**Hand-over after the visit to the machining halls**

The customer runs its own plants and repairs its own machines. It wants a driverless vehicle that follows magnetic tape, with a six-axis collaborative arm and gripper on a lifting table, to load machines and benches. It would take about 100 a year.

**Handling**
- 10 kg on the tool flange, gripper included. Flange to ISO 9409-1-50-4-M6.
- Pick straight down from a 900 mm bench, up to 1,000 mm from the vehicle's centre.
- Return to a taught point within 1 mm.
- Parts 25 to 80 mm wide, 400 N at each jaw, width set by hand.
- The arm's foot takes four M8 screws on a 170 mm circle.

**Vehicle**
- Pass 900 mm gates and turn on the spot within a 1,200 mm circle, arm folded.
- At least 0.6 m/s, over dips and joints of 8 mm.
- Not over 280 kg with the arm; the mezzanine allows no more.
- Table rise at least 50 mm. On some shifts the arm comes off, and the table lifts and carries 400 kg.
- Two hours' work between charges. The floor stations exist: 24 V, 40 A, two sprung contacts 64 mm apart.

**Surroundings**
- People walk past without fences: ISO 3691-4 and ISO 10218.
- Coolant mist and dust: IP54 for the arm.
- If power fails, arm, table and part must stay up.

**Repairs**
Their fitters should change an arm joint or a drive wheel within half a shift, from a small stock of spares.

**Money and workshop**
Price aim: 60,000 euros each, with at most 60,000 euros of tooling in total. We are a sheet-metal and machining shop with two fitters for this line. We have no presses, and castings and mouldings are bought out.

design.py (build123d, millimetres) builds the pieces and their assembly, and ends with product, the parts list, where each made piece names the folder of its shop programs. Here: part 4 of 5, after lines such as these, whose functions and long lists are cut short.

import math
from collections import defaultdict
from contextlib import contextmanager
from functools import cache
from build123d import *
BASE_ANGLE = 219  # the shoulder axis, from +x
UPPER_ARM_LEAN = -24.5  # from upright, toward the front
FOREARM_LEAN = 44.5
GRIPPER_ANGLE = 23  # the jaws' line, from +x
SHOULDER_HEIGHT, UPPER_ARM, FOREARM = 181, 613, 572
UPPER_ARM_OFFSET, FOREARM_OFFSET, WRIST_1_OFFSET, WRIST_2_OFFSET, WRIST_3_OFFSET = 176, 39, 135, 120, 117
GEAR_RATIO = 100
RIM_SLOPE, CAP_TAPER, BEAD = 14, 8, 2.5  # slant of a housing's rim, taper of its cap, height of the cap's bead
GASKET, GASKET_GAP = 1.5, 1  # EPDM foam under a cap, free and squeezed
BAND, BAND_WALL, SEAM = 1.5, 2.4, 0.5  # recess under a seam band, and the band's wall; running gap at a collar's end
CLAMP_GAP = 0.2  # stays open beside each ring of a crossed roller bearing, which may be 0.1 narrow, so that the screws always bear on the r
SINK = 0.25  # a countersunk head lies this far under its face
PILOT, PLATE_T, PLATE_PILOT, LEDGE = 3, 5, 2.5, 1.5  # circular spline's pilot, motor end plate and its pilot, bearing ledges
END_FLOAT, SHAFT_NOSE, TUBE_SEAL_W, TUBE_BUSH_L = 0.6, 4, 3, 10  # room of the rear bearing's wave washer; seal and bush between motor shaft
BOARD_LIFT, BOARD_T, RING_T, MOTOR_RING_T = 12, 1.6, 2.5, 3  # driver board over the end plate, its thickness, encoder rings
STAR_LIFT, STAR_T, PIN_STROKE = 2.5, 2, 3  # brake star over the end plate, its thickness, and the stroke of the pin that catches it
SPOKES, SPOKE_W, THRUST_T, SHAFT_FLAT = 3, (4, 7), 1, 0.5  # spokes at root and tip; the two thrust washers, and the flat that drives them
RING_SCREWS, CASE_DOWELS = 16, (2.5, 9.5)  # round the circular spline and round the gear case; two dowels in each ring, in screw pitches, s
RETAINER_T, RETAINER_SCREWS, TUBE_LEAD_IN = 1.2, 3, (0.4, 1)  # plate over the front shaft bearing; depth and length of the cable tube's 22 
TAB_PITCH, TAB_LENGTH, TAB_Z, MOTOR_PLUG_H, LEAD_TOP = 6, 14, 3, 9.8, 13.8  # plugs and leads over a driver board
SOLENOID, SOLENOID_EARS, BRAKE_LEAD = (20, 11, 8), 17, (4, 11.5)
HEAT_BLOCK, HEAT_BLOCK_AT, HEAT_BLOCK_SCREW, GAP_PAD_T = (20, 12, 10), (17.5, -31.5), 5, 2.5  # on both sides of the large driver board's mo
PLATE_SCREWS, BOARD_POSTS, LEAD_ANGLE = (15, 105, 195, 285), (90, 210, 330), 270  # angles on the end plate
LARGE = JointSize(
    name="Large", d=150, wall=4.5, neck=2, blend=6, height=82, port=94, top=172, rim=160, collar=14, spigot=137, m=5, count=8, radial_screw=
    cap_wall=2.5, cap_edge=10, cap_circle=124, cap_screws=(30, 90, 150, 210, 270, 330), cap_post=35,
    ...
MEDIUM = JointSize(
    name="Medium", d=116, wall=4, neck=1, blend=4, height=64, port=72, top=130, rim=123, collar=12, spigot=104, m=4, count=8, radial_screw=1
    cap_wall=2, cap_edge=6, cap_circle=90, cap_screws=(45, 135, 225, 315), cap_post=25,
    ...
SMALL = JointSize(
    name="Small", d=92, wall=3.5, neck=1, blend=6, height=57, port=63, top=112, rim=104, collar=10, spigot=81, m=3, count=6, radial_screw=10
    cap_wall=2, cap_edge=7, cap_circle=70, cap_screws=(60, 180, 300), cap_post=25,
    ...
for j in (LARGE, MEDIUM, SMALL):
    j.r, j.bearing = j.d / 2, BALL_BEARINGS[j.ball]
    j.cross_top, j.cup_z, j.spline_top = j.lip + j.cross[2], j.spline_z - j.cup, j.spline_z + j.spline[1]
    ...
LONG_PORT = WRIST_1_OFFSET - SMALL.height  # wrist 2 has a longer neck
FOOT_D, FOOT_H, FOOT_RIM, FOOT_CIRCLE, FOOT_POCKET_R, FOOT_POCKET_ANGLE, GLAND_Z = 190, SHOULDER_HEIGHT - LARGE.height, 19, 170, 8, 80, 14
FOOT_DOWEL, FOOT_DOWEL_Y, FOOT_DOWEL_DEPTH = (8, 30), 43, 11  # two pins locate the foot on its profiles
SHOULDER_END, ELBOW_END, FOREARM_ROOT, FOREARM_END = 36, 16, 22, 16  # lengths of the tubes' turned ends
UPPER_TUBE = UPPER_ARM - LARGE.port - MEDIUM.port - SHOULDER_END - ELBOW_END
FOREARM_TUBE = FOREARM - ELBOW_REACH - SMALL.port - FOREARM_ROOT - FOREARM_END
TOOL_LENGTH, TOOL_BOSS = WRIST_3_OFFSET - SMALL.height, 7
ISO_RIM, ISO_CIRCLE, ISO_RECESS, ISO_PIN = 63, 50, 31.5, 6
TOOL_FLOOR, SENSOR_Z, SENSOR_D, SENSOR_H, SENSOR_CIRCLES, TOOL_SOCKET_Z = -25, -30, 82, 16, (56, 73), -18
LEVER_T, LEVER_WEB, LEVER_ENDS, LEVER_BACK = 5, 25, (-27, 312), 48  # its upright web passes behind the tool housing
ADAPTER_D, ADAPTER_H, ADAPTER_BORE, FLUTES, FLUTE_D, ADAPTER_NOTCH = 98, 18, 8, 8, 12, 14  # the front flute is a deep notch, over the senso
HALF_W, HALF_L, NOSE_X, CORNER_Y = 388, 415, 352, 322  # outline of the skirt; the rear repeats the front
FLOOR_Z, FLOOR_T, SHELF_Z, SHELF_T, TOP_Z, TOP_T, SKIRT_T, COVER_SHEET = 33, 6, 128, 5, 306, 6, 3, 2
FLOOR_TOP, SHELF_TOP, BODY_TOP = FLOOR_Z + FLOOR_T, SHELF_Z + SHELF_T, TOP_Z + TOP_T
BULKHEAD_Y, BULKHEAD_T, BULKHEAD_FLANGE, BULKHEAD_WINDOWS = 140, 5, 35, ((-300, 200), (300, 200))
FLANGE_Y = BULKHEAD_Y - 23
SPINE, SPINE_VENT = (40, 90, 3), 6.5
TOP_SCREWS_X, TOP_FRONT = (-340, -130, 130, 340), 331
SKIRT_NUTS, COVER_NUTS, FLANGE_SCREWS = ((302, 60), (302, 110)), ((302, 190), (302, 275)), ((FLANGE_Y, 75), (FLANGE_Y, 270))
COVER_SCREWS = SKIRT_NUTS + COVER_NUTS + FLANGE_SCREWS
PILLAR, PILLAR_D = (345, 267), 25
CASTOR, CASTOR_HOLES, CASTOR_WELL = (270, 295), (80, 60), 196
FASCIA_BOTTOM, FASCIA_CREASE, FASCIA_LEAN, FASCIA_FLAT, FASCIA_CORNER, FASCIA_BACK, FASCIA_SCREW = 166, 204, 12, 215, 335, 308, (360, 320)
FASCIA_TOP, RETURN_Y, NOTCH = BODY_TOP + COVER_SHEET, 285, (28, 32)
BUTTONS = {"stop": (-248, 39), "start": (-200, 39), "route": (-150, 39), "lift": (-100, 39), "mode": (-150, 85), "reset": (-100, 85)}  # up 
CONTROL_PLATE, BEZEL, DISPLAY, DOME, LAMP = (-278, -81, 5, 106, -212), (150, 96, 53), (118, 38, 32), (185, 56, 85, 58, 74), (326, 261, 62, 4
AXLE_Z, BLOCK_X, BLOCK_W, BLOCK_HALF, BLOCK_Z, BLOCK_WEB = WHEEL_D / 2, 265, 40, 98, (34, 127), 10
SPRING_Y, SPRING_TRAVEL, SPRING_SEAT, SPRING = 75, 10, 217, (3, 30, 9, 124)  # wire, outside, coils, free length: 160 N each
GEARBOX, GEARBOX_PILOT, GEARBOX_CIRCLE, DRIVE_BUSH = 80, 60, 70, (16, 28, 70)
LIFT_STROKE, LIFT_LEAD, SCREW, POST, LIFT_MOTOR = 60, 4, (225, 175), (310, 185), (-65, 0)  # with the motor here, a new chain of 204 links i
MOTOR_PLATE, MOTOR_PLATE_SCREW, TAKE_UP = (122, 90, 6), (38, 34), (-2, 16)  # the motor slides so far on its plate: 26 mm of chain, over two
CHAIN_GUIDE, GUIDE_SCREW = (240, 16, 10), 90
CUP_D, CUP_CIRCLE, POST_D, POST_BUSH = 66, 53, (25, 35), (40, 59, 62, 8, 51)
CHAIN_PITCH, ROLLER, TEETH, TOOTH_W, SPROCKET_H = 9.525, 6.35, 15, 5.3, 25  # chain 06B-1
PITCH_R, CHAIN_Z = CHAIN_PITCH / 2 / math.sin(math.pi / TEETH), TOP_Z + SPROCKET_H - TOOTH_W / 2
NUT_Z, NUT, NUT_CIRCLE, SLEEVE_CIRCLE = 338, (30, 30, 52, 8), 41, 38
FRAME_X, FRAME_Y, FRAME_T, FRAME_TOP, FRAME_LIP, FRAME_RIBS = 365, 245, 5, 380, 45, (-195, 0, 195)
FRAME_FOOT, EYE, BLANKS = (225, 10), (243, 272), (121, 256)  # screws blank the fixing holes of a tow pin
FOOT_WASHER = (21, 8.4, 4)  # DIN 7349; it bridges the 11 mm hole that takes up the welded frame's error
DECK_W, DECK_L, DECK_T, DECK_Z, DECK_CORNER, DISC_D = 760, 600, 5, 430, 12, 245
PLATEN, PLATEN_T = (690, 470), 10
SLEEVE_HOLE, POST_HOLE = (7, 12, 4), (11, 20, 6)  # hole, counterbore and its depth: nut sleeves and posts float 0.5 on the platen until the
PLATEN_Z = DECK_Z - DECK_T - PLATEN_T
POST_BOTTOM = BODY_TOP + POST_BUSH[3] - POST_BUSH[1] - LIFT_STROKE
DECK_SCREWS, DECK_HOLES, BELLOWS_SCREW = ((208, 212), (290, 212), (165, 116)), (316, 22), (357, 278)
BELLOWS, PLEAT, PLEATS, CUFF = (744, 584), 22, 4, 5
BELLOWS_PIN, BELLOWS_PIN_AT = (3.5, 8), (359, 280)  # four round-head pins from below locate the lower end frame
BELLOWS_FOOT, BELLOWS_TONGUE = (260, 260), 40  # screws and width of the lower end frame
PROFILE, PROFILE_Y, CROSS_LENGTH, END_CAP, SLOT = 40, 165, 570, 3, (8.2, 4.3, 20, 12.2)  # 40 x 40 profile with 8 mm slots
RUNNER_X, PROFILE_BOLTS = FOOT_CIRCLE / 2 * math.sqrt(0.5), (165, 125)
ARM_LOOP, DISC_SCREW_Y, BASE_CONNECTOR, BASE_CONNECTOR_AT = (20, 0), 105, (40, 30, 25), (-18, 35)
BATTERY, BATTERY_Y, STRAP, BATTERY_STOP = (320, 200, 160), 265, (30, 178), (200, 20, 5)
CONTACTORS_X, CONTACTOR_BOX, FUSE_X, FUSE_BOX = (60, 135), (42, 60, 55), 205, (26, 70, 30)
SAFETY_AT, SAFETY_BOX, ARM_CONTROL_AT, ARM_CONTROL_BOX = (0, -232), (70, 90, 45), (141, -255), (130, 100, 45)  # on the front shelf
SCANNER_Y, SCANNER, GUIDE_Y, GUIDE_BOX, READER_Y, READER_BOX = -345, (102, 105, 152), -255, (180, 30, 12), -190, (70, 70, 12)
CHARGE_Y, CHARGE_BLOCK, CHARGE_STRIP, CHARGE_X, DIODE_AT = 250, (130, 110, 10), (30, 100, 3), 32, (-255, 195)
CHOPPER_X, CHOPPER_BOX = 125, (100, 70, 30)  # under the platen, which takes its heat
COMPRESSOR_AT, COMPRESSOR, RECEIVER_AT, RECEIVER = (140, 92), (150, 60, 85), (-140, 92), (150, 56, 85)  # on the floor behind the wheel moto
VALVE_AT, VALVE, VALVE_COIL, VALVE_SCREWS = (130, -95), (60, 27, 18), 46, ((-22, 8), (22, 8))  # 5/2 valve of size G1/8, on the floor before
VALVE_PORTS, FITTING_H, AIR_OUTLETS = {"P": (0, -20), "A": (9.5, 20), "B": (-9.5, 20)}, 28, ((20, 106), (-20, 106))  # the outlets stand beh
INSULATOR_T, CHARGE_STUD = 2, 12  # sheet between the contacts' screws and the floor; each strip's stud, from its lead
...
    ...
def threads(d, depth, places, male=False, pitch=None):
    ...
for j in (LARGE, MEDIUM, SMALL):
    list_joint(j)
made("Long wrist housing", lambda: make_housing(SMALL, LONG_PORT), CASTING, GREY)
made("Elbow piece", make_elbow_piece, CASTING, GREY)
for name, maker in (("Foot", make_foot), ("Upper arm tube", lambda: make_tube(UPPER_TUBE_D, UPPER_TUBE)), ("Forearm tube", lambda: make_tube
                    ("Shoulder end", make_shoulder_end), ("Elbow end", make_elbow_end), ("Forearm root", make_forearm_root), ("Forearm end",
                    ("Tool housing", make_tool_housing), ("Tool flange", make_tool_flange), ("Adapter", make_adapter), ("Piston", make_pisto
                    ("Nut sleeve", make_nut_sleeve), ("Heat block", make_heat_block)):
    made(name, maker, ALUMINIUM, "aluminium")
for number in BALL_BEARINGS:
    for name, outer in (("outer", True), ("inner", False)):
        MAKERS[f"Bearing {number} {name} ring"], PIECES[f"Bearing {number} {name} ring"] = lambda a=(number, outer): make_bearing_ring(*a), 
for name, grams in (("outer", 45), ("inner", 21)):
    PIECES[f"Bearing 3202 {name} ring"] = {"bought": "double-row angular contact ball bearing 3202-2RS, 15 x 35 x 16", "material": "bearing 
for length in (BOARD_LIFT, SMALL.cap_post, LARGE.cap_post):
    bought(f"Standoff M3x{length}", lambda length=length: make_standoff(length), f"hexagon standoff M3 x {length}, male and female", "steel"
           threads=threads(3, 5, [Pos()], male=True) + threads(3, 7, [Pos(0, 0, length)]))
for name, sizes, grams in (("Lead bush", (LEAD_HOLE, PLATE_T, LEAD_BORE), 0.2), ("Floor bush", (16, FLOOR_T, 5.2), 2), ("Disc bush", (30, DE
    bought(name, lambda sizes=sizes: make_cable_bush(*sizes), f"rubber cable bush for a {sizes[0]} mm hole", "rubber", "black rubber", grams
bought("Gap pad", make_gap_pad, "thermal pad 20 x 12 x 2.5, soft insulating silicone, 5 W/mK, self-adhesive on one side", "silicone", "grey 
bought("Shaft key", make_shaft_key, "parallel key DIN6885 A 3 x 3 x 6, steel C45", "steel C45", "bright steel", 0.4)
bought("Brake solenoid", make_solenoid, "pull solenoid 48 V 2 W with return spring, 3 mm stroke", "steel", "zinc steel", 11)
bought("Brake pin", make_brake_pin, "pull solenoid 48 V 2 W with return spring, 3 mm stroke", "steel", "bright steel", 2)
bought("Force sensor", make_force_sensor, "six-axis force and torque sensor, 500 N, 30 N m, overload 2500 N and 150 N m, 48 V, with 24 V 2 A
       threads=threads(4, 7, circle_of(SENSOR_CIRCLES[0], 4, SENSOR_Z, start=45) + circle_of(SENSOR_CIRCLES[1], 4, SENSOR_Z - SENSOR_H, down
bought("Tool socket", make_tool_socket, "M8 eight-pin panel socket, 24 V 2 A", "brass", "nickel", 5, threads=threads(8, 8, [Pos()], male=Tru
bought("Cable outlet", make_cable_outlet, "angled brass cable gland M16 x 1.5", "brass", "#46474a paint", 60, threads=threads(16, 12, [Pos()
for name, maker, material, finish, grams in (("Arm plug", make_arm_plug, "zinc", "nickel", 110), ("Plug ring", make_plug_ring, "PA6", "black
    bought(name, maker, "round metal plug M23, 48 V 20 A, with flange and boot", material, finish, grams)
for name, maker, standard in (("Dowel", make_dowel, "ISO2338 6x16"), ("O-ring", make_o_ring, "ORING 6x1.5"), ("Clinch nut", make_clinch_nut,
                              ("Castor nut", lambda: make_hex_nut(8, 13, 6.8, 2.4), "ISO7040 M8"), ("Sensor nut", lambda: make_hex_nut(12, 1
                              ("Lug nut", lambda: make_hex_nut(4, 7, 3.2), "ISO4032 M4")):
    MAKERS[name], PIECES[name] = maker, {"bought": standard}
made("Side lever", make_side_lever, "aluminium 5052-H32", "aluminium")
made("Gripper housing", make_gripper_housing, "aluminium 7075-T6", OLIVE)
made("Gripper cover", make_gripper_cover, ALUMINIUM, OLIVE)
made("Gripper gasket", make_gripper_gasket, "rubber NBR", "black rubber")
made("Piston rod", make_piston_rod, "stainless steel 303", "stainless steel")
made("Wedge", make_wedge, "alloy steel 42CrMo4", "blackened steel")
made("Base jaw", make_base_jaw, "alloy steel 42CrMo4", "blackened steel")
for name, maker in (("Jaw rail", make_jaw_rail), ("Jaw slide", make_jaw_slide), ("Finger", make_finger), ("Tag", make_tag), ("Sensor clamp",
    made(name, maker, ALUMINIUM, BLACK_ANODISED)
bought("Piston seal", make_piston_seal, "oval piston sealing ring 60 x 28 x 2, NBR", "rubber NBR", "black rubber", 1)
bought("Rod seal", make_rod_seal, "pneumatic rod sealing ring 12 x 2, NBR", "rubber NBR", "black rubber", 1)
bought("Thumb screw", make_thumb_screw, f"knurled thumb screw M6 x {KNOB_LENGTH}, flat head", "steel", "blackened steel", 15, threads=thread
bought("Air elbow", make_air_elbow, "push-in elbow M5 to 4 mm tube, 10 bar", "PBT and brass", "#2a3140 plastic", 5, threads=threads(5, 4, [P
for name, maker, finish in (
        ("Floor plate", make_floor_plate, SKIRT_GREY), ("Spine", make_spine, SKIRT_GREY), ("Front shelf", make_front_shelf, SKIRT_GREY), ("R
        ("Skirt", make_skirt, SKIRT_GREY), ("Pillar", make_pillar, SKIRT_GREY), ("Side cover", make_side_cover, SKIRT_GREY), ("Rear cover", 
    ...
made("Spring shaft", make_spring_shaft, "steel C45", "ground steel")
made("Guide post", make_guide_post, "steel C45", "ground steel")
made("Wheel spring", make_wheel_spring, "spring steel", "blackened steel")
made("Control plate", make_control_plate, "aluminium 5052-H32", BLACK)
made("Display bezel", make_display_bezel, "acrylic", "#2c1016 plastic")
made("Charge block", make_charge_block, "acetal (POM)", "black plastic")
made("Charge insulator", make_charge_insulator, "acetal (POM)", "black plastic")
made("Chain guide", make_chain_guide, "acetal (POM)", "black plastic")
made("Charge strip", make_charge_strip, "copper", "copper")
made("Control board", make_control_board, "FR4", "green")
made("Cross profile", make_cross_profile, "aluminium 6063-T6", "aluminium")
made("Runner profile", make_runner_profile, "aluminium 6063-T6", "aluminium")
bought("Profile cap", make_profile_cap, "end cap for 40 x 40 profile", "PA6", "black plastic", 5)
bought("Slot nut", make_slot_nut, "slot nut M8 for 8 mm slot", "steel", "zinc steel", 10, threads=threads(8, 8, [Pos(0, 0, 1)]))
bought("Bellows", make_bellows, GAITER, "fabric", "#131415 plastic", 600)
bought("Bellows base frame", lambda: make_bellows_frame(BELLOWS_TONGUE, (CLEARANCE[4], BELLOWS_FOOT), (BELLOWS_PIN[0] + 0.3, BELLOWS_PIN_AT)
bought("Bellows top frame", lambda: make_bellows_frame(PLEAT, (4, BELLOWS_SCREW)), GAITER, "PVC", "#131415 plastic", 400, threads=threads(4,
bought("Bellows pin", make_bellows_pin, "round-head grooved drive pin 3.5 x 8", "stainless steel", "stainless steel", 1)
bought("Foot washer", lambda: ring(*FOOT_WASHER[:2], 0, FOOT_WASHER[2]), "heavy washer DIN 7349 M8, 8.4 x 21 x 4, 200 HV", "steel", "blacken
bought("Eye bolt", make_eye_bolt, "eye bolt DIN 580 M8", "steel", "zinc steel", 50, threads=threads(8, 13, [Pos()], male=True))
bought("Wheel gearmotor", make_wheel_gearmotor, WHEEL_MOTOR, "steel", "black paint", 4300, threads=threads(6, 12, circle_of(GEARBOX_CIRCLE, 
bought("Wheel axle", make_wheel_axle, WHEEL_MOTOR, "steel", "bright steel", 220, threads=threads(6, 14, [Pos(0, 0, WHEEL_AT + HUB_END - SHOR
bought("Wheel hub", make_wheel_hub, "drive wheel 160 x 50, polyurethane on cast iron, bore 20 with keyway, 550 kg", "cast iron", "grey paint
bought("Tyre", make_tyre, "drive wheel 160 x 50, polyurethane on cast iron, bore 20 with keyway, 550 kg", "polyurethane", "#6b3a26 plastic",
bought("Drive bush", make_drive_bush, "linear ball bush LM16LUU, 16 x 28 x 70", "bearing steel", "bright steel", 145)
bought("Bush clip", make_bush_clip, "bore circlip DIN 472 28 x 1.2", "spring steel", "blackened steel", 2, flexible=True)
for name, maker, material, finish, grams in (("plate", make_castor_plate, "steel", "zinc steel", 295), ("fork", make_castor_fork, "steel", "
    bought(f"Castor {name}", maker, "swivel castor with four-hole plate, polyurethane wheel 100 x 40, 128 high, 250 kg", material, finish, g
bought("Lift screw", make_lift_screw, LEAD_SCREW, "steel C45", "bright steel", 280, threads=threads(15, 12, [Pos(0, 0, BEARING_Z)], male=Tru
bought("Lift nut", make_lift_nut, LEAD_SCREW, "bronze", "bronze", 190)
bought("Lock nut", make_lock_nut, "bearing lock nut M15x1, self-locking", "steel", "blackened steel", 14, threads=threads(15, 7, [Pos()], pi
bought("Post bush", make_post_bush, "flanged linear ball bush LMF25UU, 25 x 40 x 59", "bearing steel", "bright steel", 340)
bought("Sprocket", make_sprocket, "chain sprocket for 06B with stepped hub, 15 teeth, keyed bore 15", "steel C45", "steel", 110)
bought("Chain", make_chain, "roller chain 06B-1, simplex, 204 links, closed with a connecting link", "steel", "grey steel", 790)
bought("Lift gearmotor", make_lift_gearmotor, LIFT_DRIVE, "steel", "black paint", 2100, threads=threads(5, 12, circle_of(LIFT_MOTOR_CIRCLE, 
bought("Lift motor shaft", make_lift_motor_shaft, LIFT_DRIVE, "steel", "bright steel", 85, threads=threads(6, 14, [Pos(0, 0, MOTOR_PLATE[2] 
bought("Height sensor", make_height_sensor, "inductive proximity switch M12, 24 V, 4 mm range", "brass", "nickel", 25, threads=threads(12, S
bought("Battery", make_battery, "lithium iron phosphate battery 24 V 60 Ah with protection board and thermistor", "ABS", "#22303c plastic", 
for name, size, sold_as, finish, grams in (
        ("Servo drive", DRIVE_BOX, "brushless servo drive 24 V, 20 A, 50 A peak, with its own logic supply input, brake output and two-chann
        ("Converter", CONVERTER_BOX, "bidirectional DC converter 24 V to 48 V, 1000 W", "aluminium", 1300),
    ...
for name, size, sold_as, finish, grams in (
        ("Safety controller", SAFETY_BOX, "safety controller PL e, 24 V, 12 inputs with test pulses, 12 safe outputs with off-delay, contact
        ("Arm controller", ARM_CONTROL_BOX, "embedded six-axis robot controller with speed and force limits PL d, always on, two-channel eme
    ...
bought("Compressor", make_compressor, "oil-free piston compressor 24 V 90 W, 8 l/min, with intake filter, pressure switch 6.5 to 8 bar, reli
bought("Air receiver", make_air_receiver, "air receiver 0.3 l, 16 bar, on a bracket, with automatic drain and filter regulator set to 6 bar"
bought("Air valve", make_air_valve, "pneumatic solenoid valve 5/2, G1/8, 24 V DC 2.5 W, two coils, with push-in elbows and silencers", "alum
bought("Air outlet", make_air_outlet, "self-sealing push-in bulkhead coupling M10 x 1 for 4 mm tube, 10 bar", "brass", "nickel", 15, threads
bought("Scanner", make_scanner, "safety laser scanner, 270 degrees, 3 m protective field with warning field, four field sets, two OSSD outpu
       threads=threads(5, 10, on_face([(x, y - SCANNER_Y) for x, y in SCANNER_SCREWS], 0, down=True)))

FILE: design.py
M22 = threads(22, 16, [Pos()], male=True, pitch=1.5)
SWITCHES = {  # what it is, its collar, its operator, the collar's and the operator's colours
    "stop": ("emergency stop button 22 mm, 40 mm mushroom, twist release, 2 NC, 24 V", (56, 14), lambda: make_mushroom(22), "#ecd12a plastic", "#d22c2c plastic"),
    "start": ("mushroom push button 22 mm, 1 NO, 24 V", (30, 9), lambda: make_mushroom(15), "black plastic", "#0f8f4c plastic"),
    "route": ("flush push button 22 mm, 1 NO, 24 V", (30, 9), make_button, "chrome", "black plastic"),
    "lift": ("flush push button 22 mm, white, 1 NO, 24 V", (30, 9), make_button, "black plastic", "white plastic"),
    "reset": ("lit push button 22 mm, blue LED, 1 NO, 24 V", (30, 9), make_button, "black plastic", "#18a8f5 plastic"),
    "mode": ("selector switch 22 mm, 3 positions (manual, off, on), 2 NO, 24 V 10 A", (30, 9), make_selector_knob, "chrome", "black plastic")}
for name, (sold_as, collar, operator, collar_colour, colour) in SWITCHES.items():
    bought(f"{name.title()} switch", lambda collar=collar: make_switch_body(*collar), sold_as, "PA6", collar_colour, 30, threads=M22)
    bought(f"{name.title()} button", operator, sold_as, "PA6", colour, 8)
bought("Isolator", make_isolator, "battery isolator switch 150 A, 48 V, with removable key, panel mount", "PA6", "#d22c2c plastic", 180, threads=threads(4, 8, on_face(ISOLATOR_SCREWS, 0)))
bought("Pendant socket", make_pendant_socket, "twelve-pole panel socket for a teach pendant with Ethernet, 22 mm mount, 24 V", "brass", "nickel", 35, threads=M22)
bought("Charge lug", make_charge_lug, "angled ring cable lug 6 mm2, M4", "copper", "tin", 3)
bought("Panel nut", make_panel_nut, "panel nut M22x1.5", "PA6", "black plastic", 2, threads=threads(22, 6, [Pos()], pitch=1.5))
bought("Lamp body", make_lamp_body, "amber LED signal lamp, 22 mm mount, 24 V 2 W", "PC", "black plastic", 40, threads=M22)
bought("Lamp lens", make_lamp_lens, "amber LED signal lamp, 22 mm mount, 24 V 2 W", "PC", "#f59a10 plastic", 20)
bought("Antenna", make_antenna, "dome antenna with radio modem, 868 MHz, 5 V, serial, panel mount", "ASA", "#e6e6e2 plastic", 90)
bought("Display", make_display, "four-digit red LED display module, 5 V, serial", "PC", "#b3142c plastic", 70)
bought("Display digit", make_digit, "four-digit red LED display module, 5 V, serial", "PC", "#ffdfe2 plastic", 1)
bought("Display bar", make_display_bar, "four-digit red LED display module, 5 V, serial", "PC", "#f5e02a plastic", 0.1)


# ================================================================ layout: where each copy stands, what it moves with, and the order of assembly
PLACES, BODIES, STEPS, JOINS = defaultdict(list), defaultdict(list), [[]], []
JOINTS, COUPLES, DRIVES, STOPS, LOOPS, SPRINGS, CABLES, OPEN_JOINTS = [], [], [], [], [], [], [], []
X, Y, Z = Vector(1, 0, 0), Vector(0, 1, 0), Vector(0, 0, 1)
HALF_TURN = Rot(0, 0, 180)
STANDARDS = {"Cap screw": "ISO4762", "Button screw": "ISO7380", "Countersunk screw": "ISO10642"}


def copies(name):
    piece = MAKERS[name]()
    return [place * piece for place in PLACES[name]]


def way_of(place, direction=Z):
    return (place * Pos(direction)).position - place.position


def fit(name, place, body):
    PLACES[name].append(place)
    BODIES[body].append(copy := f"{name}-{len(PLACES[name])}")
    return copy


def step(names, way, travel, then=None):
    """then: a second move, for what can't be brought in on one straight line."""
    way_in = {"path": [way * travel, then]} if then else {"from": [round(v, 6) for v in way], "travel": travel}
    STEPS[-1].append({"put": names, **(way_in if STEPS[-1] else {})})


def put(name, place, body, way=Z, travel=60, join=None):
    """One piece, which comes from way; join is (copy, kind)."""
    step([copy := fit(name, place, body)], way, travel)
    if join:
        JOINS.append([copy, *join])
    return copy


def put_unit(parts, place, way, travel):
    step(names := [fit(name, place, body) for name, body in parts], way, travel)
    return names


def put_along_axes(name, places, body, travel, then=None):
    """Copies that each come in along their own z, those of one direction in one step."""
    by_way = defaultdict(list)
    for place in places:
        by_way[tuple(round(v, 6) for v in way_of(place))].append(fit(name, place, body))
    for way, names in by_way.items():
        step(names, Vector(way), travel, then)
    return [name for names in by_way.values() for name in names]


def screws(kind, m, length, places, body, at=Pos(), black=False, travel=None, then=None):
    """Screws go in with medium threadlocker, but for those of caps, covers and plastic pieces."""
    name = f"{'Black ' + kind.lower() if black else kind} M{m}x{length}"
    MAKERS[name], PIECES[name] = lambda: make_screw(kind, m, length), {"bought": f"{STANDARDS[kind]} M{m}x{length}", **({"finish": "blackened steel"} if black else {})}
    return put_along_axes(name, [at * p * Pos(0, 0, -SINK * (kind == "Countersunk screw")) for p in places], body, travel or length + 1, then)


def dowels(size, places, body, host):
    """Pins that are pressed into host; each stands on its place, and comes in along that place's z."""
    name = "Dowel {}x{}".format(*size)
    MAKERS[name], PIECES[name] = lambda: make_dowel(*size), {"bought": "ISO2338 {}x{}".format(*size)}
    JOINS.extend([pin, host, "press"] for pin in put_along_axes(name, places, body, size[1]))


def set_screw(m, place, body):
    name = f"Set screw M{m}x4"
    MAKERS[name], PIECES[name] = lambda: make_set_screw(m, 4), {"bought": f"ISO4026 M{m}x4"}
    put_along_axes(name, [place], body, 12)


@contextmanager
def aside(name, way, travel):
    """A group that is built apart and then brought in as one."""
    STEPS.append([])
    yield
    steps = STEPS.pop()
    first = not STEPS[-1]
    STEPS[-1] += [{"group": name, "steps": steps}, {"put": ["@" + name], **({} if first else {"from": [round(v, 6) for v in way], "travel": travel})}]


def add_joint(name, kind, on, moves, place, limits=None, **more):
    JOINTS.append({"name": name, "type": kind, "on": on, "moves": moves, "at": place.position, "axis": way_of(place), **({"range": limits} if limits else {}), **more})


def weld(a, *others):
    JOINS.extend([a, b, "weld"] for b in others)


def clinch(sheet, places):
    """Nuts pressed into the back of a sheet; places lie on that face and point outward."""
    JOINS.extend([nut, sheet, "press"] for nut in put_along_axes("Clinch nut", [place * FLIP for place in places], "chassis", 10))


def lay_chassis():
    c, ends = "chassis", (Pos(), HALF_TURN)
    floor = put("Floor plate", Pos(0, 0, FLOOR_Z), c)
    spine = put("Spine", Pos(0, 0, FLOOR_TOP + SPINE[1] / 2), c, Z, 30, (floor, "weld"))
    for end, name in zip(ends, ("Front shelf", "Rear shelf")):
        weld(bulkhead := put("Bulkhead", end, c, way_of(end, -Y), 60), floor, spine)
        plate = put(name, end * Pos(0, 0, SHELF_Z), c, way_of(end, -Y), 300, (bulkhead, "weld"))
        for side in (1, -1):
            put("Pillar", end * Pos(side * PILLAR[0], -PILLAR[1], SHELF_TOP), c, Z, 200, (plate, "weld"))
        with aside(f"skirt at the {name.lower()}", way_of(end, -Y), 300):
            clinch(skirt := put("Skirt", end, c), [end * place for place in side_places(HALF_W - SKIRT_T, SKIRT_NUTS)])
        weld(skirt, floor, plate)
    JOINS.extend([bush, floor, "press"] for bush in put_along_axes("Floor bush", on_face(FLOOR_HOLES, FLOOR_TOP), c, 15))
    for k, (x, y) in enumerate(corners_of(*CASTOR), 1):
        at, fork, wheel = Pos(x, y, SHELF_Z), f"castor {k}", f"castor wheel {k}"
        step([fit("Castor plate", at, c), fit("Castor fork", at, fork), fit("Castor wheel", at * CASTOR_AXLE, wheel)], -Z, 140)
        bolts = corners_of(CASTOR_HOLES[0] / 2, CASTOR_HOLES[1] / 2)
        screws("Cap screw", 8, 20, on_face(bolts, -3, down=True), c, at)
        put_along_axes("Castor nut", [at * place for place in on_face(bolts, SHELF_T)], c, 15)
        add_joint(fork, "hinge", c, fork, at)
        add_joint(wheel, "hinge", fork, wheel, at * CASTOR_AXLE)
    for name, size, y in (("Guide sensor", GUIDE_BOX, GUIDE_Y), ("Tag reader", READER_BOX, READER_Y)):
        put(name, at := Pos(0, y, FLOOR_Z) * FLIP, c, -Z, 40)
        screws("Button screw", 5, 10, on_face(box_screws(size), 3), c, at)
    put("Charge insulator", Pos(0, CHARGE_Y, FLOOR_Z - INSULATOR_T), c, -Z, 40)
    put("Charge block", at := Pos(0, CHARGE_Y, FLOOR_Z - INSULATOR_T - CHARGE_BLOCK[2]), c, -Z, 40)
    screws("Countersunk screw", 5, 20, on_face(CHARGE_SCREWS, 0, down=True), c, at)
    for side, pole in ((1, "plus"), (-1, "minus")):
        with aside(f"{pole} contact", -Z, 30):
            put("Charge strip", strip := at * Pos(side * CHARGE_X, 0, -CHARGE_STRIP[2]), c)
            screws("Countersunk screw", 4, 10, on_face([(0, CHARGE_STUD)], 0, down=True), c, strip)
            put("Charge lug", lug := at * Pos(side * CHARGE_X, 0), c, Z, 15)
            put("Lug nut", lug * Pos(0, CHARGE_STUD, 1), c, Z, 15)
        screws("Countersunk screw", 4, 12, on_face([(0, y) for y in STRIP_SCREWS], 0, down=True), c, strip)


def lay_wheel_drive(name, side):
    c, block_body, wheel, axle = "chassis", f"{name} drive", f"{name} wheel", side * AXLE
    out, shafts = way_of(axle), [side * Pos(BLOCK_X, s * SPRING_Y) for s in (1, -1)]
    with aside(block_body, Z, 330):
        block = put("Drive block", side, block_body)
        for at in shafts:
            put("Drive bush", at * Pos(0, 0, BUSH_Z), block_body, -Z, 95)
            put("Bush clip", at * Pos(0, 0, BUSH_Z), block_body, -Z, 25)
        motor = put_unit([("Wheel gearmotor", block_body), ("Wheel axle", wheel)], axle, -out, 90)
        screws("Countersunk screw", 6, 20, circle_of(GEARBOX_CIRCLE, 4, BLOCK_WEB, start=45), block_body, axle)
        put_unit([("Wheel hub", wheel), ("Tyre", wheel)], axle * Pos(0, 0, WHEEL_AT), out, 50)
        put("Hub washer", axle * Pos(0, 0, WHEEL_AT + HUB_END), wheel, out, 30)
        screws("Cap screw", 6, 16, [Pos(0, 0, WHEEL_AT + HUB_END + 4)], wheel, axle)
        for at in shafts:
            spring = put("Wheel spring", at * Pos(0, 0, BLOCK_Z[1]), block_body, Z, 60)
            shaft = put("Spring shaft", at, c, Z, 190)
            SPRINGS.append({"copy": spring, "from": [block_body, at.position + Z * BLOCK_Z[1]], "to": [c, at.position + Z * SPRING_SEAT]})
    screws("Button screw", 8, 20, [at * Pos(0, 0, FLOOR_Z) * FLIP for at in shafts], c)  # tightened with the block at the bottom, so that it lines the shafts up
    add_joint(f"{name} suspension", "slide", c, block_body, shafts[0] * Pos(0, 0, AXLE_Z), [-SPRING_TRAVEL, SPRING_TRAVEL])
    STOPS.extend([{"joint": f"{name} suspension", "at": -SPRING_TRAVEL, "between": [block, "Floor plate-1"]}, {"joint": f"{name} suspension", "at": SPRING_TRAVEL, "between": [block, shaft]}])
    add_joint(wheel, "hinge", block_body, wheel, Pos(axle.position + out * WHEEL_AT) * Rot(0, 90, 0))
    DRIVES.append({"joint": wheel, "by": motor, "rated": 30, "peak": 60, "speed": 500, "brake": True})


def lay_air_supply():
    c = "chassis"
    for name, size, spot in (("Compressor", COMPRESSOR, COMPRESSOR_AT), ("Air receiver", RECEIVER, RECEIVER_AT)):
        step([fit(name, at := Pos(*spot, FLOOR_TOP), c)], Z, 100, then=Y * -50)
        screws("Button screw", 4, 8, on_face(box_screws(size), 3), c, at)
    step([fit("Air valve", at := Pos(*VALVE_AT, FLOOR_TOP), c)], Z, 100, then=Y * 50)
    screws("Cap screw", 3, 25, on_face(VALVE_SCREWS, VALVE[2]), c, at, travel=260)


def lay_electrics():
    c = "chassis"
    for name, size, end, x, z in bulkhead_units():
        put(name, at := end * Pos(x, BULKHEAD_T - BULKHEAD_Y, z) * Rot(-90, 0, 0), c, way_of(at), 60)
        screws("Button screw", 4, 10, on_face(box_screws(size), -BULKHEAD_T, down=True), c, at)
    put("Scanner", Pos(0, SCANNER_Y, FLOOR_TOP), c, Z, 280)
    screws("Countersunk screw", 5, 14, on_face(SCANNER_SCREWS, FLOOR_Z, down=True), c)
    put_along_axes(f"Standoff M3x{BOARD_LIFT}", on_face(CONTROL_POSTS, SHELF_TOP), c, 10)
    put("Control board", Pos(*CONTROL_AT, SHELF_TOP + BOARD_LIFT), c, Z, 180)
    screws("Cap screw", 3, 6, on_face(CONTROL_POSTS, SHELF_TOP + BOARD_LIFT + BOARD_T), c)
    for name, size, spot in (("Safety controller", SAFETY_BOX, SAFETY_AT), ("Arm controller", ARM_CONTROL_BOX, ARM_CONTROL_AT), ("Charge diode", FUSE_BOX, DIODE_AT)):
        put(name, at := Pos(*spot, SHELF_TOP), c, Z, 60)
        screws("Button screw", 4, 8, on_face(box_screws(size), 3), c, at)
    for y in BATTERY_STOPS:
        put("Battery stop", at := Pos(0, y, SHELF_TOP), c, Z, 30)
        screws("Button screw", 5, 10, on_face([(x, 0) for x in STOP_SCREWS], BATTERY_STOP[2]), c, at)
    put("Battery", at := Pos(0, BATTERY_Y, SHELF_TOP) * HALF_TURN, c, Z, 200)
    put("Battery strap", at, c, Z, 180)
    screws("Button screw", 5, 8, on_face([(STRAP[1], 0), (-STRAP[1], 0)], 2), c, at)

def lay_lift():
    c, t, sprockets = "chassis", "table", []
    with aside("lift", Z, 200):
        plate = put("Top plate", Pos(0, 0, TOP_Z), c)
        for k, (x, y) in enumerate(corners_of(*SCREW), 1):
            body, at = f"lift screw {k}", Pos(x, y)
            spun = at * Rot(0, 0, sprocket_angle((x, y)))
            with aside(f"screw bearing {k}", -Z, 40):
                cup = put("Bearing cup", at * Pos(0, 0, TOP_Z), c)
                outer, inner = put_unit([("Bearing 3202 outer ring", c), ("Bearing 3202 inner ring", body)], at * Pos(0, 0, BEARING_Z), Z, 25)
            screws("Countersunk screw", 6, 16, circle_of(CUP_CIRCLE, 4, BODY_TOP, start=45), c, at)
            with aside(f"screw jack {k}", Z, 50):
                step([screw := fit("Lift screw", spun, body), nut := fit("Lift nut", at * Pos(0, 0, NUT_Z), t)], Z, 0)
                put("Nut sleeve", at, t, Z, 90)
                screws("Countersunk screw", 5, 20, circle_of(NUT_CIRCLE, 4, NUT_Z, down=True), t, at)
                sprockets.append(put("Sprocket", spun * Pos(0, 0, TOP_Z), body, -Z, 60))
            put("Lock nut", spun * Pos(0, 0, BEARING_Z), body, -Z, 20)
            JOINS.extend([[outer, cup, "press"], [inner, screw, "press"]])
            add_joint(body, "hinge", c, body, at * Pos(0, 0, CHAIN_Z))
            COUPLES.append({"follows": body, "drive": "lift", "ratio": -360 / LIFT_LEAD, "between": [screw, nut], "unit": True})
        at = Pos(*LIFT_MOTOR, TOP_Z)
        spun = at * Rot(0, 0, sprocket_angle(LIFT_MOTOR))
        face = Pos(0, 0, -MOTOR_PLATE[2])
        with aside("lift motor", -Z, 40):
            put("Motor plate", face * at, c)
            step(motor := [fit("Lift gearmotor", face * at, c), fit("Lift motor shaft", face * spun, "lift motor")], -Z, 40)
            screws("Countersunk screw", 5, 16, circle_of(LIFT_MOTOR_CIRCLE, 4, 0, start=45), c, at)
        for guide in CHAIN_GUIDES:
            put("Chain guide", guide * Pos(0, 0, BODY_TOP), c, Z, 20)
            screws("Countersunk screw", 5, 16, on_face([(GUIDE_SCREW, 0), (-GUIDE_SCREW, 0)], BODY_TOP + CHAIN_GUIDE[2]), c, guide)
        screws("Button screw", 6, 12, on_face(MOTOR_PLATE_SCREWS, TOP_Z, down=True), c, face)
        pinion = put("Sprocket", spun, "lift motor", Z, 40)
        put("Hub washer", at * Pos(0, 0, SPROCKET_H), "lift motor", Z, 20)
        screws("Cap screw", 6, 16, [Pos(0, 0, SPROCKET_H + 4)], "lift motor", at)
        STEPS[-1].append({"put": [chain := fit("Chain", Pos(0, 0, CHAIN_Z), c)], "in_place": "wound"})
        add_joint("lift motor", "hinge", c, "lift motor", at * Pos(0, 0, CHAIN_Z - TOP_Z))
        COUPLES.append({"follows": "lift motor", "drive": "lift screw 2", "between": [pinion, sprockets[1]], "belt": chain, "crossed": True})
        COUPLES.extend({"follows": f"lift screw {k}", "drive": "lift screw 2", "between": [sprockets[k - 1], sprockets[1]], "belt": chain} for k in (1, 3, 4))
        for (x, y), stop in zip(corners_of(*POST), ("Switch disc", *["Stop washer"] * 3)):
            bush = put("Post bush", Pos(x, y, BODY_TOP), c, Z, 70)
            screws("Cap screw", 5, 14, circle_of(POST_BUSH[4], 4, BODY_TOP + POST_BUSH[3], start=45), c, Pos(x, y))
            post = put("Guide post", Pos(x, y), t, Z, 140)
            washer = put(stop, Pos(x, y, POST_BOTTOM - 4), t, -Z, 20)
            screws("Cap screw", 8, 16, [Pos(x, y, POST_BOTTOM - 4) * FLIP], t)
        with aside("height sensors", Y, 60):
            put("Switch bracket", Pos(POST[0], POST[1] + SWITCH_GAP, TOP_Z), c)
            for name in ("Height sensor", "Sensor nut"):
                put_along_axes(name, [Pos(POST[0], POST[1] + SWITCH_GAP, z) * Rot(90, 0, 0) for z in SWITCH_HEIGHTS], c, 35)
        screws("Countersunk screw", 4, 10, on_face(SWITCH_SCREWS, BODY_TOP), c)
    screws("Countersunk screw", 5, 12, on_face([(x, s * FLANGE_Y) for x in TOP_SCREWS_X for s in (1, -1)], BODY_TOP), c)
    screws("Button screw", 8, 20, on_face(corners_of(BLOCK_X, SPRING_Y), BODY_TOP), c)
    screws("Button screw", 5, 8, on_face(corners_of(*BLANKS), BODY_TOP), c, black=True)
    JOINTS.insert(0, {"name": "lift", "type": "slide", "on": c, "moves": t, "at": [*POST, BODY_TOP], "axis": Z, "range": [0, LIFT_STROKE]})
    STOPS.extend([{"joint": "lift", "at": 0, "between": [post, bush]}, {"joint": "lift", "at": LIFT_STROKE, "between": [washer, bush]}])
    DRIVES.append({"joint": "lift", "by": motor, "rated": 6000, "peak": 9000, "speed": 10})  # it has no brake: the screws lock themselves


def lay_table():
    c, t, ends = "chassis", "table", (Pos(0, 0, BODY_TOP), Pos(0, 0, BODY_TOP) * HALF_TURN)
    with aside("frame", Z, 130):
        walls = [put("Frame wall", ends[0] * Pos(0, FRAME_Y - FRAME_T), c)]
        sides = [put("Frame side", end * Pos(FRAME_X, 0) * Rot(0, 0, 90), c, -Y, 30, (walls[0], "weld")) for end in ends]
        walls.append(put("Frame wall", ends[1] * Pos(0, FRAME_Y - FRAME_T), c, -Y, 30))
        weld(walls[1], *sides)
        for end, wall in zip(ends, walls):
            for x in FRAME_RIBS:
                put("Frame rib", end * Plane((x - FRAME_T / 2, FRAME_Y, 0), Y, X).location, c, way_of(end, Y), 60, (wall, "weld"))
            for turn in (Pos(), Pos(0, 0, FRAME_FOOT[1]) * Rot(0, 180, 0)):
                put("Frame foot", end * turn, c, way_of(end, Y), 60, (wall, "weld"))
            pins = [end * place for place in on_face(corners_of(*BELLOWS_PIN_AT)[:2], FRAME_TOP - BODY_TOP - FRAME_T, down=True)]
            JOINS.extend([pin, wall, "press"] for pin in put_along_axes("Bellows pin", pins, c, 12, then=way_of(end, Y) * 30))
    foot_top = BODY_TOP + FRAME_FOOT[1]
    for x, y in corners_of(*PILLAR):
        put_along_axes("Foot washer", [Pos(x, y, foot_top)], c, 5, then=Y * (y / 2))
    screws("Cap screw", 8, 35, on_face(corners_of(*PILLAR), foot_top + FOOT_WASHER[2]), c, black=True, travel=100)
    for (x, y), angle in zip(corners_of(*EYE), (0, 0, 0, -70)):
        put_along_axes("Eye bolt", [Pos(x, y, foot_top) * Rot(0, 0, angle)], c, 14, then=Y * (y / 2))
    with aside("platen", Z, 60):
        put("Platen", Pos(0, 0, PLATEN_Z), t)
        put("Brake chopper", at := Pos(CHOPPER_X, 0, PLATEN_Z) * Rot(0, 0, 90) * FLIP, t, -Z, 40)
        screws("Button screw", 4, 10, on_face(box_screws(CHOPPER_BOX), 3), t, at)
    # With the table down, the posts are tightened where their bushes hold them, and last the sleeves where their screws hold them.
    screws("Button screw", 10, 20, on_face(corners_of(*POST), PLATEN_Z + PLATEN_T - POST_HOLE[2]), t)
    screws("Button screw", 6, 16, on_face(sleeve_screws(), PLATEN_Z + PLATEN_T - SLEEVE_HOLE[2]), t)
    at = Pos(0, 0, FRAME_TOP)
    step([pleats := fit("Bellows", at, c), *(cuffs := [fit("Bellows base frame", at, c), fit("Bellows top frame", Pos(0, 0, DECK_Z - DECK_T - CUFF), t)])], Z, 60)
    JOINS.extend([pleats, cuff, "glue"] for cuff in cuffs)
    screws("Button screw", 4, 10, on_face(corners_of(*BELLOWS_FOOT), FRAME_TOP + CUFF), c, travel=60)
    with aside("deck", Z, 30):
        put("Deck", Pos(0, 0, DECK_Z - DECK_T), t)
        middle, under_lip = DECK_Z + PROFILE / 2, PROFILE / 2 - SLOT[1]
        runners = [("Runner profile", Pos(s * RUNNER_X, 0, middle) * Rot(0, 0, -90 * s), [(PROFILE_BOLTS[1], FLIP), (RUNNER_X, Pos())], PROFILE_Y - PROFILE / 2) for s in (1, -1)]
        crosses = [("Cross profile", turn * Pos(0, -PROFILE_Y, middle), [(PROFILE_BOLTS[0], FLIP)], CROSS_LENGTH / 2) for turn in (Pos(), HALF_TURN)]
        for k, (name, at, nuts, end) in enumerate(runners + crosses, 1):
            with aside(f"profile {k}", Z, 50):
                profile = put(name, at, t)
                for s in (1, -1):
                    for x, turn in nuts:
                        put("Slot nut", at * turn * Pos(s * x, 0, under_lip), t, way_of(at, X * s), end - x + 15)
                    if name == "Cross profile":
                        put("Profile cap", at * Pos(s * end, 0) * Rot(0, 90 * s, 0), t, way_of(at, X * s), 15, (profile, "press"))
        with aside("foot", Z, 30):
            foot = put("Foot", FOOT_AT, t)
            dowels(FOOT_DOWEL, [FOOT_AT * p for p in on_face(foot_dowels(), FOOT_DOWEL_DEPTH, down=True)], t, foot)
        # The loose runners slide to meet the foot's pins and are bolted to the foot; only then are they tightened to the deck.
        screws("Cap screw", 8, 30, circle_of(FOOT_CIRCLE, 4, FOOT_RIM, start=45), t, FOOT_AT, black=True)
        screws("Button screw", 8, 16, on_face(profile_bolts(), DECK_Z - DECK_T, down=True), t)
        with aside("centre disc", -Z, 50):
            disc = put("Centre disc", Pos(0, 0, DECK_Z - DECK_T), t)
            put("Disc bush", Pos(*ARM_LOOP, DECK_Z), t, Z, 20, (disc, "press"))
            put("Base connector", at := Pos(*BASE_CONNECTOR_AT, DECK_Z) * Rot(0, 0, 90), t, Z, 20)
            screws("Button screw", 4, 8, on_face(box_screws(BASE_CONNECTOR), 3), t, at)
            put_along_axes("Air outlet", on_face(AIR_OUTLETS, DECK_Z), t, 25)
    screws("Countersunk screw", 6, 16, on_face(deck_screws(), DECK_Z), t, black=True)
    screws("Countersunk screw", 4, 10, on_face(corners_of(*BELLOWS_SCREW), DECK_Z), t, black=True)
    screws("Countersunk screw", 4, 12, on_face([(0, DISC_SCREW_Y), (0, -DISC_SCREW_Y)], DECK_Z), t)


def lay_covers():
    c, out = "chassis", PANEL.z_dir
    with aside("fascia", -Y, 150):
        clinch(fascia := put("Fascia", Pos(), c), side_places(HALF_W - COVER_SHEET, COVER_NUTS) + [on_panel(*p, -COVER_SHEET) for p in dome_screws()])
        put("Control plate", on_panel(0, 0), c, out, 20, (fascia, "glue"))
        put("Display bezel", on_panel(0, 0), c, out, 20, (fascia, "glue"))
        digits = [fit("Display digit", on_panel(x, DISPLAY[2], 1.5), c) for x in (-45, -21, 21, 45)] + [fit("Display bar", on_panel(0, DISPLAY[2] - 3, 1.5), c)]
        step([display := fit("Display", on_panel(0, DISPLAY[2]), c), *digits], -out, 30)
        JOINS.append([display, fascia, "glue"])
        for name, point in BUTTONS.items():
            put_unit([(f"{name.title()} switch", c), (f"{name.title()} button", c)], on_panel(*point, 1), out, 60)
            put("Panel nut", on_panel(*point, -COVER_SHEET), c, -out, 50)
        for side in (1, -1):
            put_unit([("Lamp body", c), ("Lamp lens", c)], at := lamp_place(side), way_of(at), 40)
            put("Panel nut", at * Pos(0, 0, -COVER_SHEET), c, -way_of(at), 26)
        put("Antenna", on_panel(*DOME[:2]), c, out, 30)
        screws("Button screw", 4, 8, [on_panel(*p, 4) for p in dome_screws()], c, black=True)
    screws("Button screw", 5, 8, on_face(corners_of(*FASCIA_SCREW)[2:], FASCIA_TOP), c, black=True)
    with aside("rear cover", Y, 150):
        clinch(put("Rear cover", HALF_TURN, c), [HALF_TURN * place for place in side_places(HALF_W - COVER_SHEET, COVER_NUTS)])
        put("Isolator", HALF_TURN * ISOLATOR_AT * Pos(0, 0, -COVER_SHEET), c, -Y, 40)
        screws("Button screw", 4, 8, on_face(ISOLATOR_SCREWS, 0), c, HALF_TURN * ISOLATOR_AT, black=True)
        put("Pendant socket", HALF_TURN * PENDANT_AT, c, Y, 40)
        put("Panel nut", HALF_TURN * PENDANT_AT * Pos(0, 0, -COVER_SHEET), c, -Y, 30)
    for turn in (Pos(), HALF_TURN):
        put("Side cover", turn * Plane((HALF_W, 0, 0), Y, X).location, c, way_of(turn, X), 30)
    screws("Button screw", 4, 8, [turn * p for turn in (Pos(), HALF_TURN) for p in side_places(HALF_W + COVER_SHEET, COVER_SCREWS)], c, black=True)


def lay_module(name, j, at, collar, case, out, way, travel, housing=None):
    """A joint: at is the frame of its housing, on the body case; collar that of its output, on the body out."""
    up, rotor, shared, size = way_of(at), f"{name} rotor", (LARGE if j is MEDIUM else j).name, j.name
    lift, between, spun = lambda z: at * Pos(0, 0, z), 180 / j.count, at * HALF_TURN  # the set screws face the rim's low side
    ball = [(f"Bearing {j.ball} outer ring", case), (f"Bearing {j.ball} inner ring", rotor)]
    with aside(f"{name} joint", way, travel):
        shell = put(housing or f"{size} housing", at, case)
        with aside(f"{name} cartridge", up, j.rim + 5):
            carrier = put(f"{size} stator carrier", at, case)
            front_rings = put_unit(ball, lift(j.front_z), up, 60)
            put(f"{shared} bearing retainer", retainer := lift(j.front_z + j.bearing[2]), case, up, 60)
            screws("Button screw", 3, 6, circle_of(j.retainer_circle, RETAINER_SCREWS, RETAINER_T), case, retainer)
            stack, _ = put_unit([(f"{size} stator stack", case), (f"{size} stator winding", case)], at, up, 50)
            with aside(f"{name} motor shaft", up, j.plate_z - j.nose_z + 5):
                shaft = put(f"{size} motor shaft", spun, rotor)
                put(f"{shared} tube seal", lift(j.nose_z + 0.5), rotor, -up, 10, (shaft, "press"))
                put(f"{shared} tube bush", lift(j.shaft_top - TUBE_BUSH_L), rotor, up, 15, (shaft, "press"))
                magnets = put(f"{size} rotor", at, rotor, up, 55, (shaft, "glue"))
                rear_rings = put_unit(ball, lift(j.rear_z), up, 25)
            put(f"{shared} wave washer", lift(j.rear_z + j.bearing[2]), case, up, 20)
            plate = put(f"{size} end plate", at, case, up, 30)
            screws("Countersunk screw", 3, 10, circle_of(j.plate_circle, PLATE_SCREWS, j.plate_top), case, at)
            put("Lead bush", at * Pos(*lead_place(j), j.plate_top), case, up, 15, (plate, "press"))
            put("Shaft key", key := spun * key_place(j), rotor, way_of(key), 4)
            wave = put(f"{size} wave generator", spun, rotor, -up, 25, (shaft, "glue"))
            put(f"{size} circular spline", at, case, -up, 25)
            with aside(f"{name} gear case", -up, 25):
                gear_case, half_pin = put(f"{size} gear case", at, case), j.case_dowel[1] / 2
                pins = ring_dowels(j.case_circle, j.lip + CLAMP_GAP + half_pin, down=True) + ring_dowels(j.spline[2], j.spline_z - half_pin)
                dowels(j.case_dowel, [at * p for p in pins], case, gear_case)
            screws("Cap screw", j.m, spline_screw(j)[1], circle_of(j.spline[2], RING_SCREWS, spline_screw(j)[0], down=True), case, at)
            with aside(f"{name} output", -up, j.tube_top):
                hub = put(f"{size} output hub", collar, out)
                dowels(j.dowel, [collar * p * FLIP for p in hub_dowels(j, j.lip + 2 + j.dowel[1] / 2)], out, hub)
                put(f"{size} cable tube", collar, out, up, 25, (hub, "press"))
                cup = put(f"{size} flexspline", collar, out, up, j.tube_top)
                screws("Cap screw", *j.cup_screw, circle_of(j.boss[2], j.count, j.cup_z + j.m + 1, start=between), out, collar)
                put_unit([(f"{size} crossed roller outer ring", case), (f"{size} crossed roller inner ring", out)], at, -up, 25)
        screws("Countersunk screw", j.m, j.case_screw, circle_of(j.case_circle, RING_SCREWS, 0, down=True), case, at)
        put(f"{size} lip seal", at, case, -up, 20, (shell, "press"))
        flange = put(f"{size} output flange", collar, out, -up, 25)
        put(f"{shared} liner", collar * Pos(0, 0, -j.collar / 2), out, -up, 35, (flange, "press"))
        screws("Cap screw", j.m + 1, {3: 20, 4: 25, 5: 30}[j.m], circle_of(j.hub_circle, j.count, -j.collar / 2, down=True), out, collar)
        put(f"{shared} shim", lift(j.shim_z), rotor, up, 60)
        pack = [Pos(0, 0, k * j.disc[3]) for k in range(j.nest)]
        for place in [FLIP * p for p in pack[::-1]] + pack:
            put(f"{shared} disc spring", lift(j.disc_z) * place, rotor, up, 60)
        washer = put(f"{shared} thrust washer", spun * Pos(0, 0, j.star_z - THRUST_T), rotor, up, 60)
        star = put(f"{shared} brake star", lift(j.star_z) * Rot(0, 0, 90), f"{name} brake star", up, 60)
        put(f"{shared} thrust washer", spun * Pos(0, 0, j.star_z + STAR_T), rotor, up, 60)
        put(f"{shared} circlip", spun * Pos(0, 0, j.clip_z), rotor, up, 60)
        put(f"{shared} motor encoder ring", encoder := spun * Pos(0, 0, j.ring_z), rotor, up, 60)
        set_screw(2, encoder * ring_screw(j), rotor)
        solenoid = at * solenoid_place(j)
        pin = solenoid * Pos(0, 0, SOLENOID[2] / 2) * Rot(0, -90, 0)
        step(brake := [fit("Brake solenoid", solenoid, case), fit("Brake pin", pin, f"{name} brake pin")], up, 60)
        screws("Cap screw", 2.5, 5, solenoid_screws(1), case, solenoid)
        for place in heat_blocks(j):
            block = put("Heat block", at * place, case, up, 60)
            screws("Countersunk screw", 3, 16, heat_block_screws(HEAT_BLOCK[2]), case, at * place)
            put("Gap pad", at * place * Pos(0, 0, (HEAT_BLOCK[2] + BOARD_LIFT) / 2), case, up, 60, (block, "glue"))
        put_along_axes(f"Standoff M3x{BOARD_LIFT}", [at * p for p in circle_of(j.board_circle, BOARD_POSTS, j.plate_top)], case, 10)
        put(f"{shared} driver board", lift(j.board_z), case, up, 50)
        screws("Cap screw", 3, 6, circle_of(j.board_circle, BOARD_POSTS, j.board_z + BOARD_T), case, at)
        with aside(f"{name} output encoder", up, 50):
            holder = put(f"{shared} ring carrier", encoder := spun * Pos(0, 0, j.read_z), out)
            put(f"{shared} output encoder ring", encoder, out, -up, 10, (holder, "glue"))
        set_screw(3, encoder * carrier_screw(j), out)
        put_along_axes(f"Standoff M3x{j.cap_post}", [at * p for p in circle_of(j.cap_circle, j.cap_screws, j.plate_top)], case, 10)
    OPEN_JOINTS.append((j, at, case))
    JOINS.extend([[stack, carrier, "glue"], [front_rings[0], carrier, "press"], [front_rings[1], shaft, "glue"], [rear_rings[1], shaft, "press"]])
    carried = name in ("base", "shoulder")  # these two housings turn; the other four stand and turn their flanges
    bent = FOREARM_LEAN - UPPER_ARM_LEAN
    add_joint(name, "hinge", *((out, case) if carried else (case, out)), lift(j.lip + j.cross[2] / 2), [bent - 160, bent + 160] if j is MEDIUM else [-360, 360])
    add_joint(rotor, "hinge", case, rotor, lift(j.stack_z))
    add_joint(f"{name} brake slip", "hinge", rotor, f"{name} brake star", lift(j.star_z + STAR_T / 2), holds_by=[washer, star])
    add_joint(f"{name} brake", "slide", case, f"{name} brake pin", pin * Pos(0, 0, -8), [0, PIN_STROKE])
    COUPLES.append({"follows": rotor, "drive": name, "ratio": GEAR_RATIO if carried else -GEAR_RATIO, "between": [wave, cup], "unit": True})
    DRIVES.append({"joint": name, "by": [stack, magnets], "rated": j.rated, "peak": j.peak, "speed": j.speed, "brake": True})
    DRIVES.append({"joint": f"{name} brake", "by": brake, "rated": 1, "peak": 3, "speed": 800})  # 1 N drives the 2 g pin home in 3.5 ms; at 3000 rpm a gap takes 5 ms to pass
    top, bend, (_, lead), socket, edge = j.board_z + BOARD_T, j.plate_top + 6, lead_place(j), -j.motor_socket, -j.board / 2
    for k in (-1, 0, 1):  # the motor's phases
        if j is SMALL:  # one core each, to an upright plug
            over = top + MOTOR_PLUG_H + 4.5
            cores = [(1.5, 0, [(2 * k, edge - 5, bend), (2 * k, edge - 5, over), (5 * k, socket, over), (5 * k, socket, top)])]
        else:  # two cores each, to a plug that lies flat and faces outward
            cores = [(2, row, [(2 * k, edge - 9 + row, bend + row), (3 * k, edge - 9 + row, top + 4 - 1.5 * row), (3 * k, socket, top + 4 - 1.5 * row)]) for row in (1, -1)]
        for d, row, onward in cores:
            cable(d, "black rubber", leg(case, at, (2 * k, lead + row, j.plate_z - PLATE_PILOT - 0.5), (2 * k, lead + row, bend + row), *onward))
    cable(1.5, "red rubber", leg(case, solenoid, (BRAKE_LEAD[0], SOLENOID[1] / 2, 4), (*BRAKE_LEAD, 4), (*BRAKE_LEAD, BOARD_LIFT)))  # brake coil


def close_caps():
    """The caps go on last, when all leads are threaded and plugged."""
    for j, at, case in OPEN_JOINTS:
        put(f"{j.name} cap gasket", at * j.rim_plane.location * Pos(-j.r / math.cos(math.radians(RIM_SLOPE)), 0, (GASKET_GAP - GASKET) / 2), case, way_of(at), 70)
        put(f"{j.name} cap", at, case, way_of(at), 70)
        screws("Cap screw", 3, 8, circle_of(j.cap_circle, j.cap_screws, j.post_top + 2), case, at, black=True, travel=70)


def close_collar(j, collar, body):
    """Radial screws lock a spigot in its collar, and the band is stretched over them."""
    screws("Countersunk screw", j.m, j.radial_screw, round_collar(j, j.d - 2 * BAND), body, collar, travel=40)
    STEPS[-1].append({"put": [fit(f"{j.name} band", collar, body)], "in_place": "opened"})


def lay_link(name, length, root, root_name, root_length, end, end_name, body):
    with aside(name.lower(), way_of(root), 40):
        tube = put(name, root * Pos(0, 0, root_length), body)
        put(root_name, root, body, -way_of(root), 25, (tube, "weld"))
        put(end_name, end, body, -way_of(end), 25, (tube, "weld"))


def frame(origin, z, x):
    return Plane(origin, x, z).location


SIDEWAYS = Vector(*polar(1, BASE_ANGLE))
FORWARD = Z.cross(SIDEWAYS)
UPPER_WAY, FORE_WAY = (Z * math.cos(math.radians(a)) + FORWARD * math.sin(math.radians(a)) for a in (UPPER_ARM_LEAN, FOREARM_LEAN))
FOOT_AT = Pos(0, 0, DECK_Z + PROFILE)
SHOULDER_AT = FOOT_AT.position + Z * SHOULDER_HEIGHT
ELBOW_AT = SHOULDER_AT + UPPER_WAY * UPPER_ARM
WRIST_1_AT = ELBOW_AT + SIDEWAYS * FOREARM_OFFSET + FORE_WAY * FOREARM
WRIST_2_AT = WRIST_1_AT + SIDEWAYS * WRIST_1_OFFSET
WRIST_3_AT = WRIST_2_AT + FORWARD * WRIST_2_OFFSET
J1 = frame(SHOULDER_AT - Z * LARGE.height, Z, SIDEWAYS)
J2 = frame(SHOULDER_AT + SIDEWAYS * LARGE.port, SIDEWAYS, UPPER_WAY)
J3 = frame(ELBOW_AT + SIDEWAYS * (UPPER_ARM_OFFSET - MEDIUM.height), SIDEWAYS, -UPPER_WAY)
J4 = frame(WRIST_1_AT + SIDEWAYS * SMALL.height, -SIDEWAYS, -FORE_WAY)
J5 = frame(WRIST_2_AT + FORWARD * SMALL.height, -FORWARD, -SIDEWAYS)
J6 = frame(WRIST_3_AT - Z * SMALL.height, Z, -FORWARD)
ELBOW_PIECE_AT = frame(J3.position, SIDEWAYS, FORE_WAY)
TOOL = Pos(J6.position) * Rot(0, 0, GRIPPER_ANGLE)
TOOL_HOUSING_AT = TOOL * Rot(0, 0, 90)
GRIPPER = TOOL * Pos(0, 0, -TOOL_LENGTH - LEVER_T - ADAPTER_H)
OUTLET_AT = FOOT_AT * Pos(FOOT_D / 2 - 3, 0, GLAND_Z) * Rot(0, 90, 0)
PLUG_TILT, PLUG_HEADING, PLUG_SPOT = 22, 54, (-208, 79.8)
PLUG_AT = Pos(*PLUG_SPOT, DECK_Z + 15 * math.cos(math.radians(PLUG_TILT))) * Rot(0, 0, PLUG_HEADING) * Rot(0, 90 - PLUG_TILT, 0)


def lay_arm():
    put("Cable outlet", OUTLET_AT, "table", X, 30)
    plug, *_ = put_unit([("Arm plug", "table"), ("Plug ring", "table"), ("Plug boot", "table")], PLUG_AT, Z, 120)
    JOINS.extend([[plug, "Deck-1", "rests"], [plug, "Cross profile-2", "rests"]])
    lay_module("base", LARGE, J1, collar := FOOT_AT * Pos(0, 0, FOOT_H), "shoulder", "table", Z, 40)
    close_collar(LARGE, collar, "table")
    lay_module("shoulder", LARGE, J2, collar := J1 * port_place(LARGE), "upper arm", "shoulder", SIDEWAYS, 40)
    close_collar(LARGE, collar, "shoulder")
    lay_link("Upper arm tube", UPPER_TUBE, root := J2 * port_place(LARGE), "Shoulder end", SHOULDER_END, end := J3 * port_place(MEDIUM), "Elbow end", "upper arm")
    close_collar(LARGE, root, "upper arm")
    lay_module("elbow", MEDIUM, J3, ELBOW_PIECE_AT, "upper arm", "forearm", UPPER_WAY, 40)
    close_collar(MEDIUM, end, "upper arm")
    put("Elbow piece", ELBOW_PIECE_AT, "forearm", -SIDEWAYS, 40)
    close_collar(MEDIUM, ELBOW_PIECE_AT, "forearm")
    lay_link("Forearm tube", FOREARM_TUBE, root := ELBOW_PIECE_AT * ELBOW_PORT, "Forearm root", FOREARM_ROOT, end := J4 * port_place(SMALL), "Forearm end", "forearm")
    close_collar(MEDIUM, root, "forearm")
    lay_module("wrist 1", SMALL, J4, second := J5 * port_place(SMALL, LONG_PORT), "forearm", "wrist 1", FORE_WAY, 40)
    close_collar(SMALL, end, "forearm")
    lay_module("wrist 2", SMALL, J5, third := J6 * port_place(SMALL), "wrist 1", "wrist 2", SIDEWAYS, 40, "Long wrist housing")
    close_collar(SMALL, second, "wrist 1")
    lay_module("wrist 3", SMALL, J6, TOOL_HOUSING_AT, "wrist 2", "hand", FORWARD, 40)
    close_collar(SMALL, third, "wrist 2")
    with aside("tool end", -Z, 40):
        put("Tool housing", TOOL_HOUSING_AT, "hand")
        put("Force sensor", TOOL, "hand", -Z, 40)
        screws("Countersunk screw", 4, 10, circle_of(SENSOR_CIRCLES[0], 4, TOOL_FLOOR, start=45), "hand", TOOL)
        flange = put("Tool flange", TOOL, "hand", -Z, 30)
        screws("Countersunk screw", 4, 12, circle_of(SENSOR_CIRCLES[1], 4, TOOL_BOSS - TOOL_LENGTH, down=True, start=45), "hand", TOOL)
        put_along_axes("Tool socket", [TOOL_HOUSING_AT * Pos(SMALL.r, 0, TOOL_SOCKET_Z) * Rot(0, 90, 0)], "hand", 12)
    close_collar(SMALL, TOOL_HOUSING_AT, "hand")
    close_caps()
    put("Dowel", TOOL * Pos(*polar(ISO_CIRCLE / 2, 45), -TOOL_LENGTH - 8.5), "hand", -Z, 20, (flange, "press"))
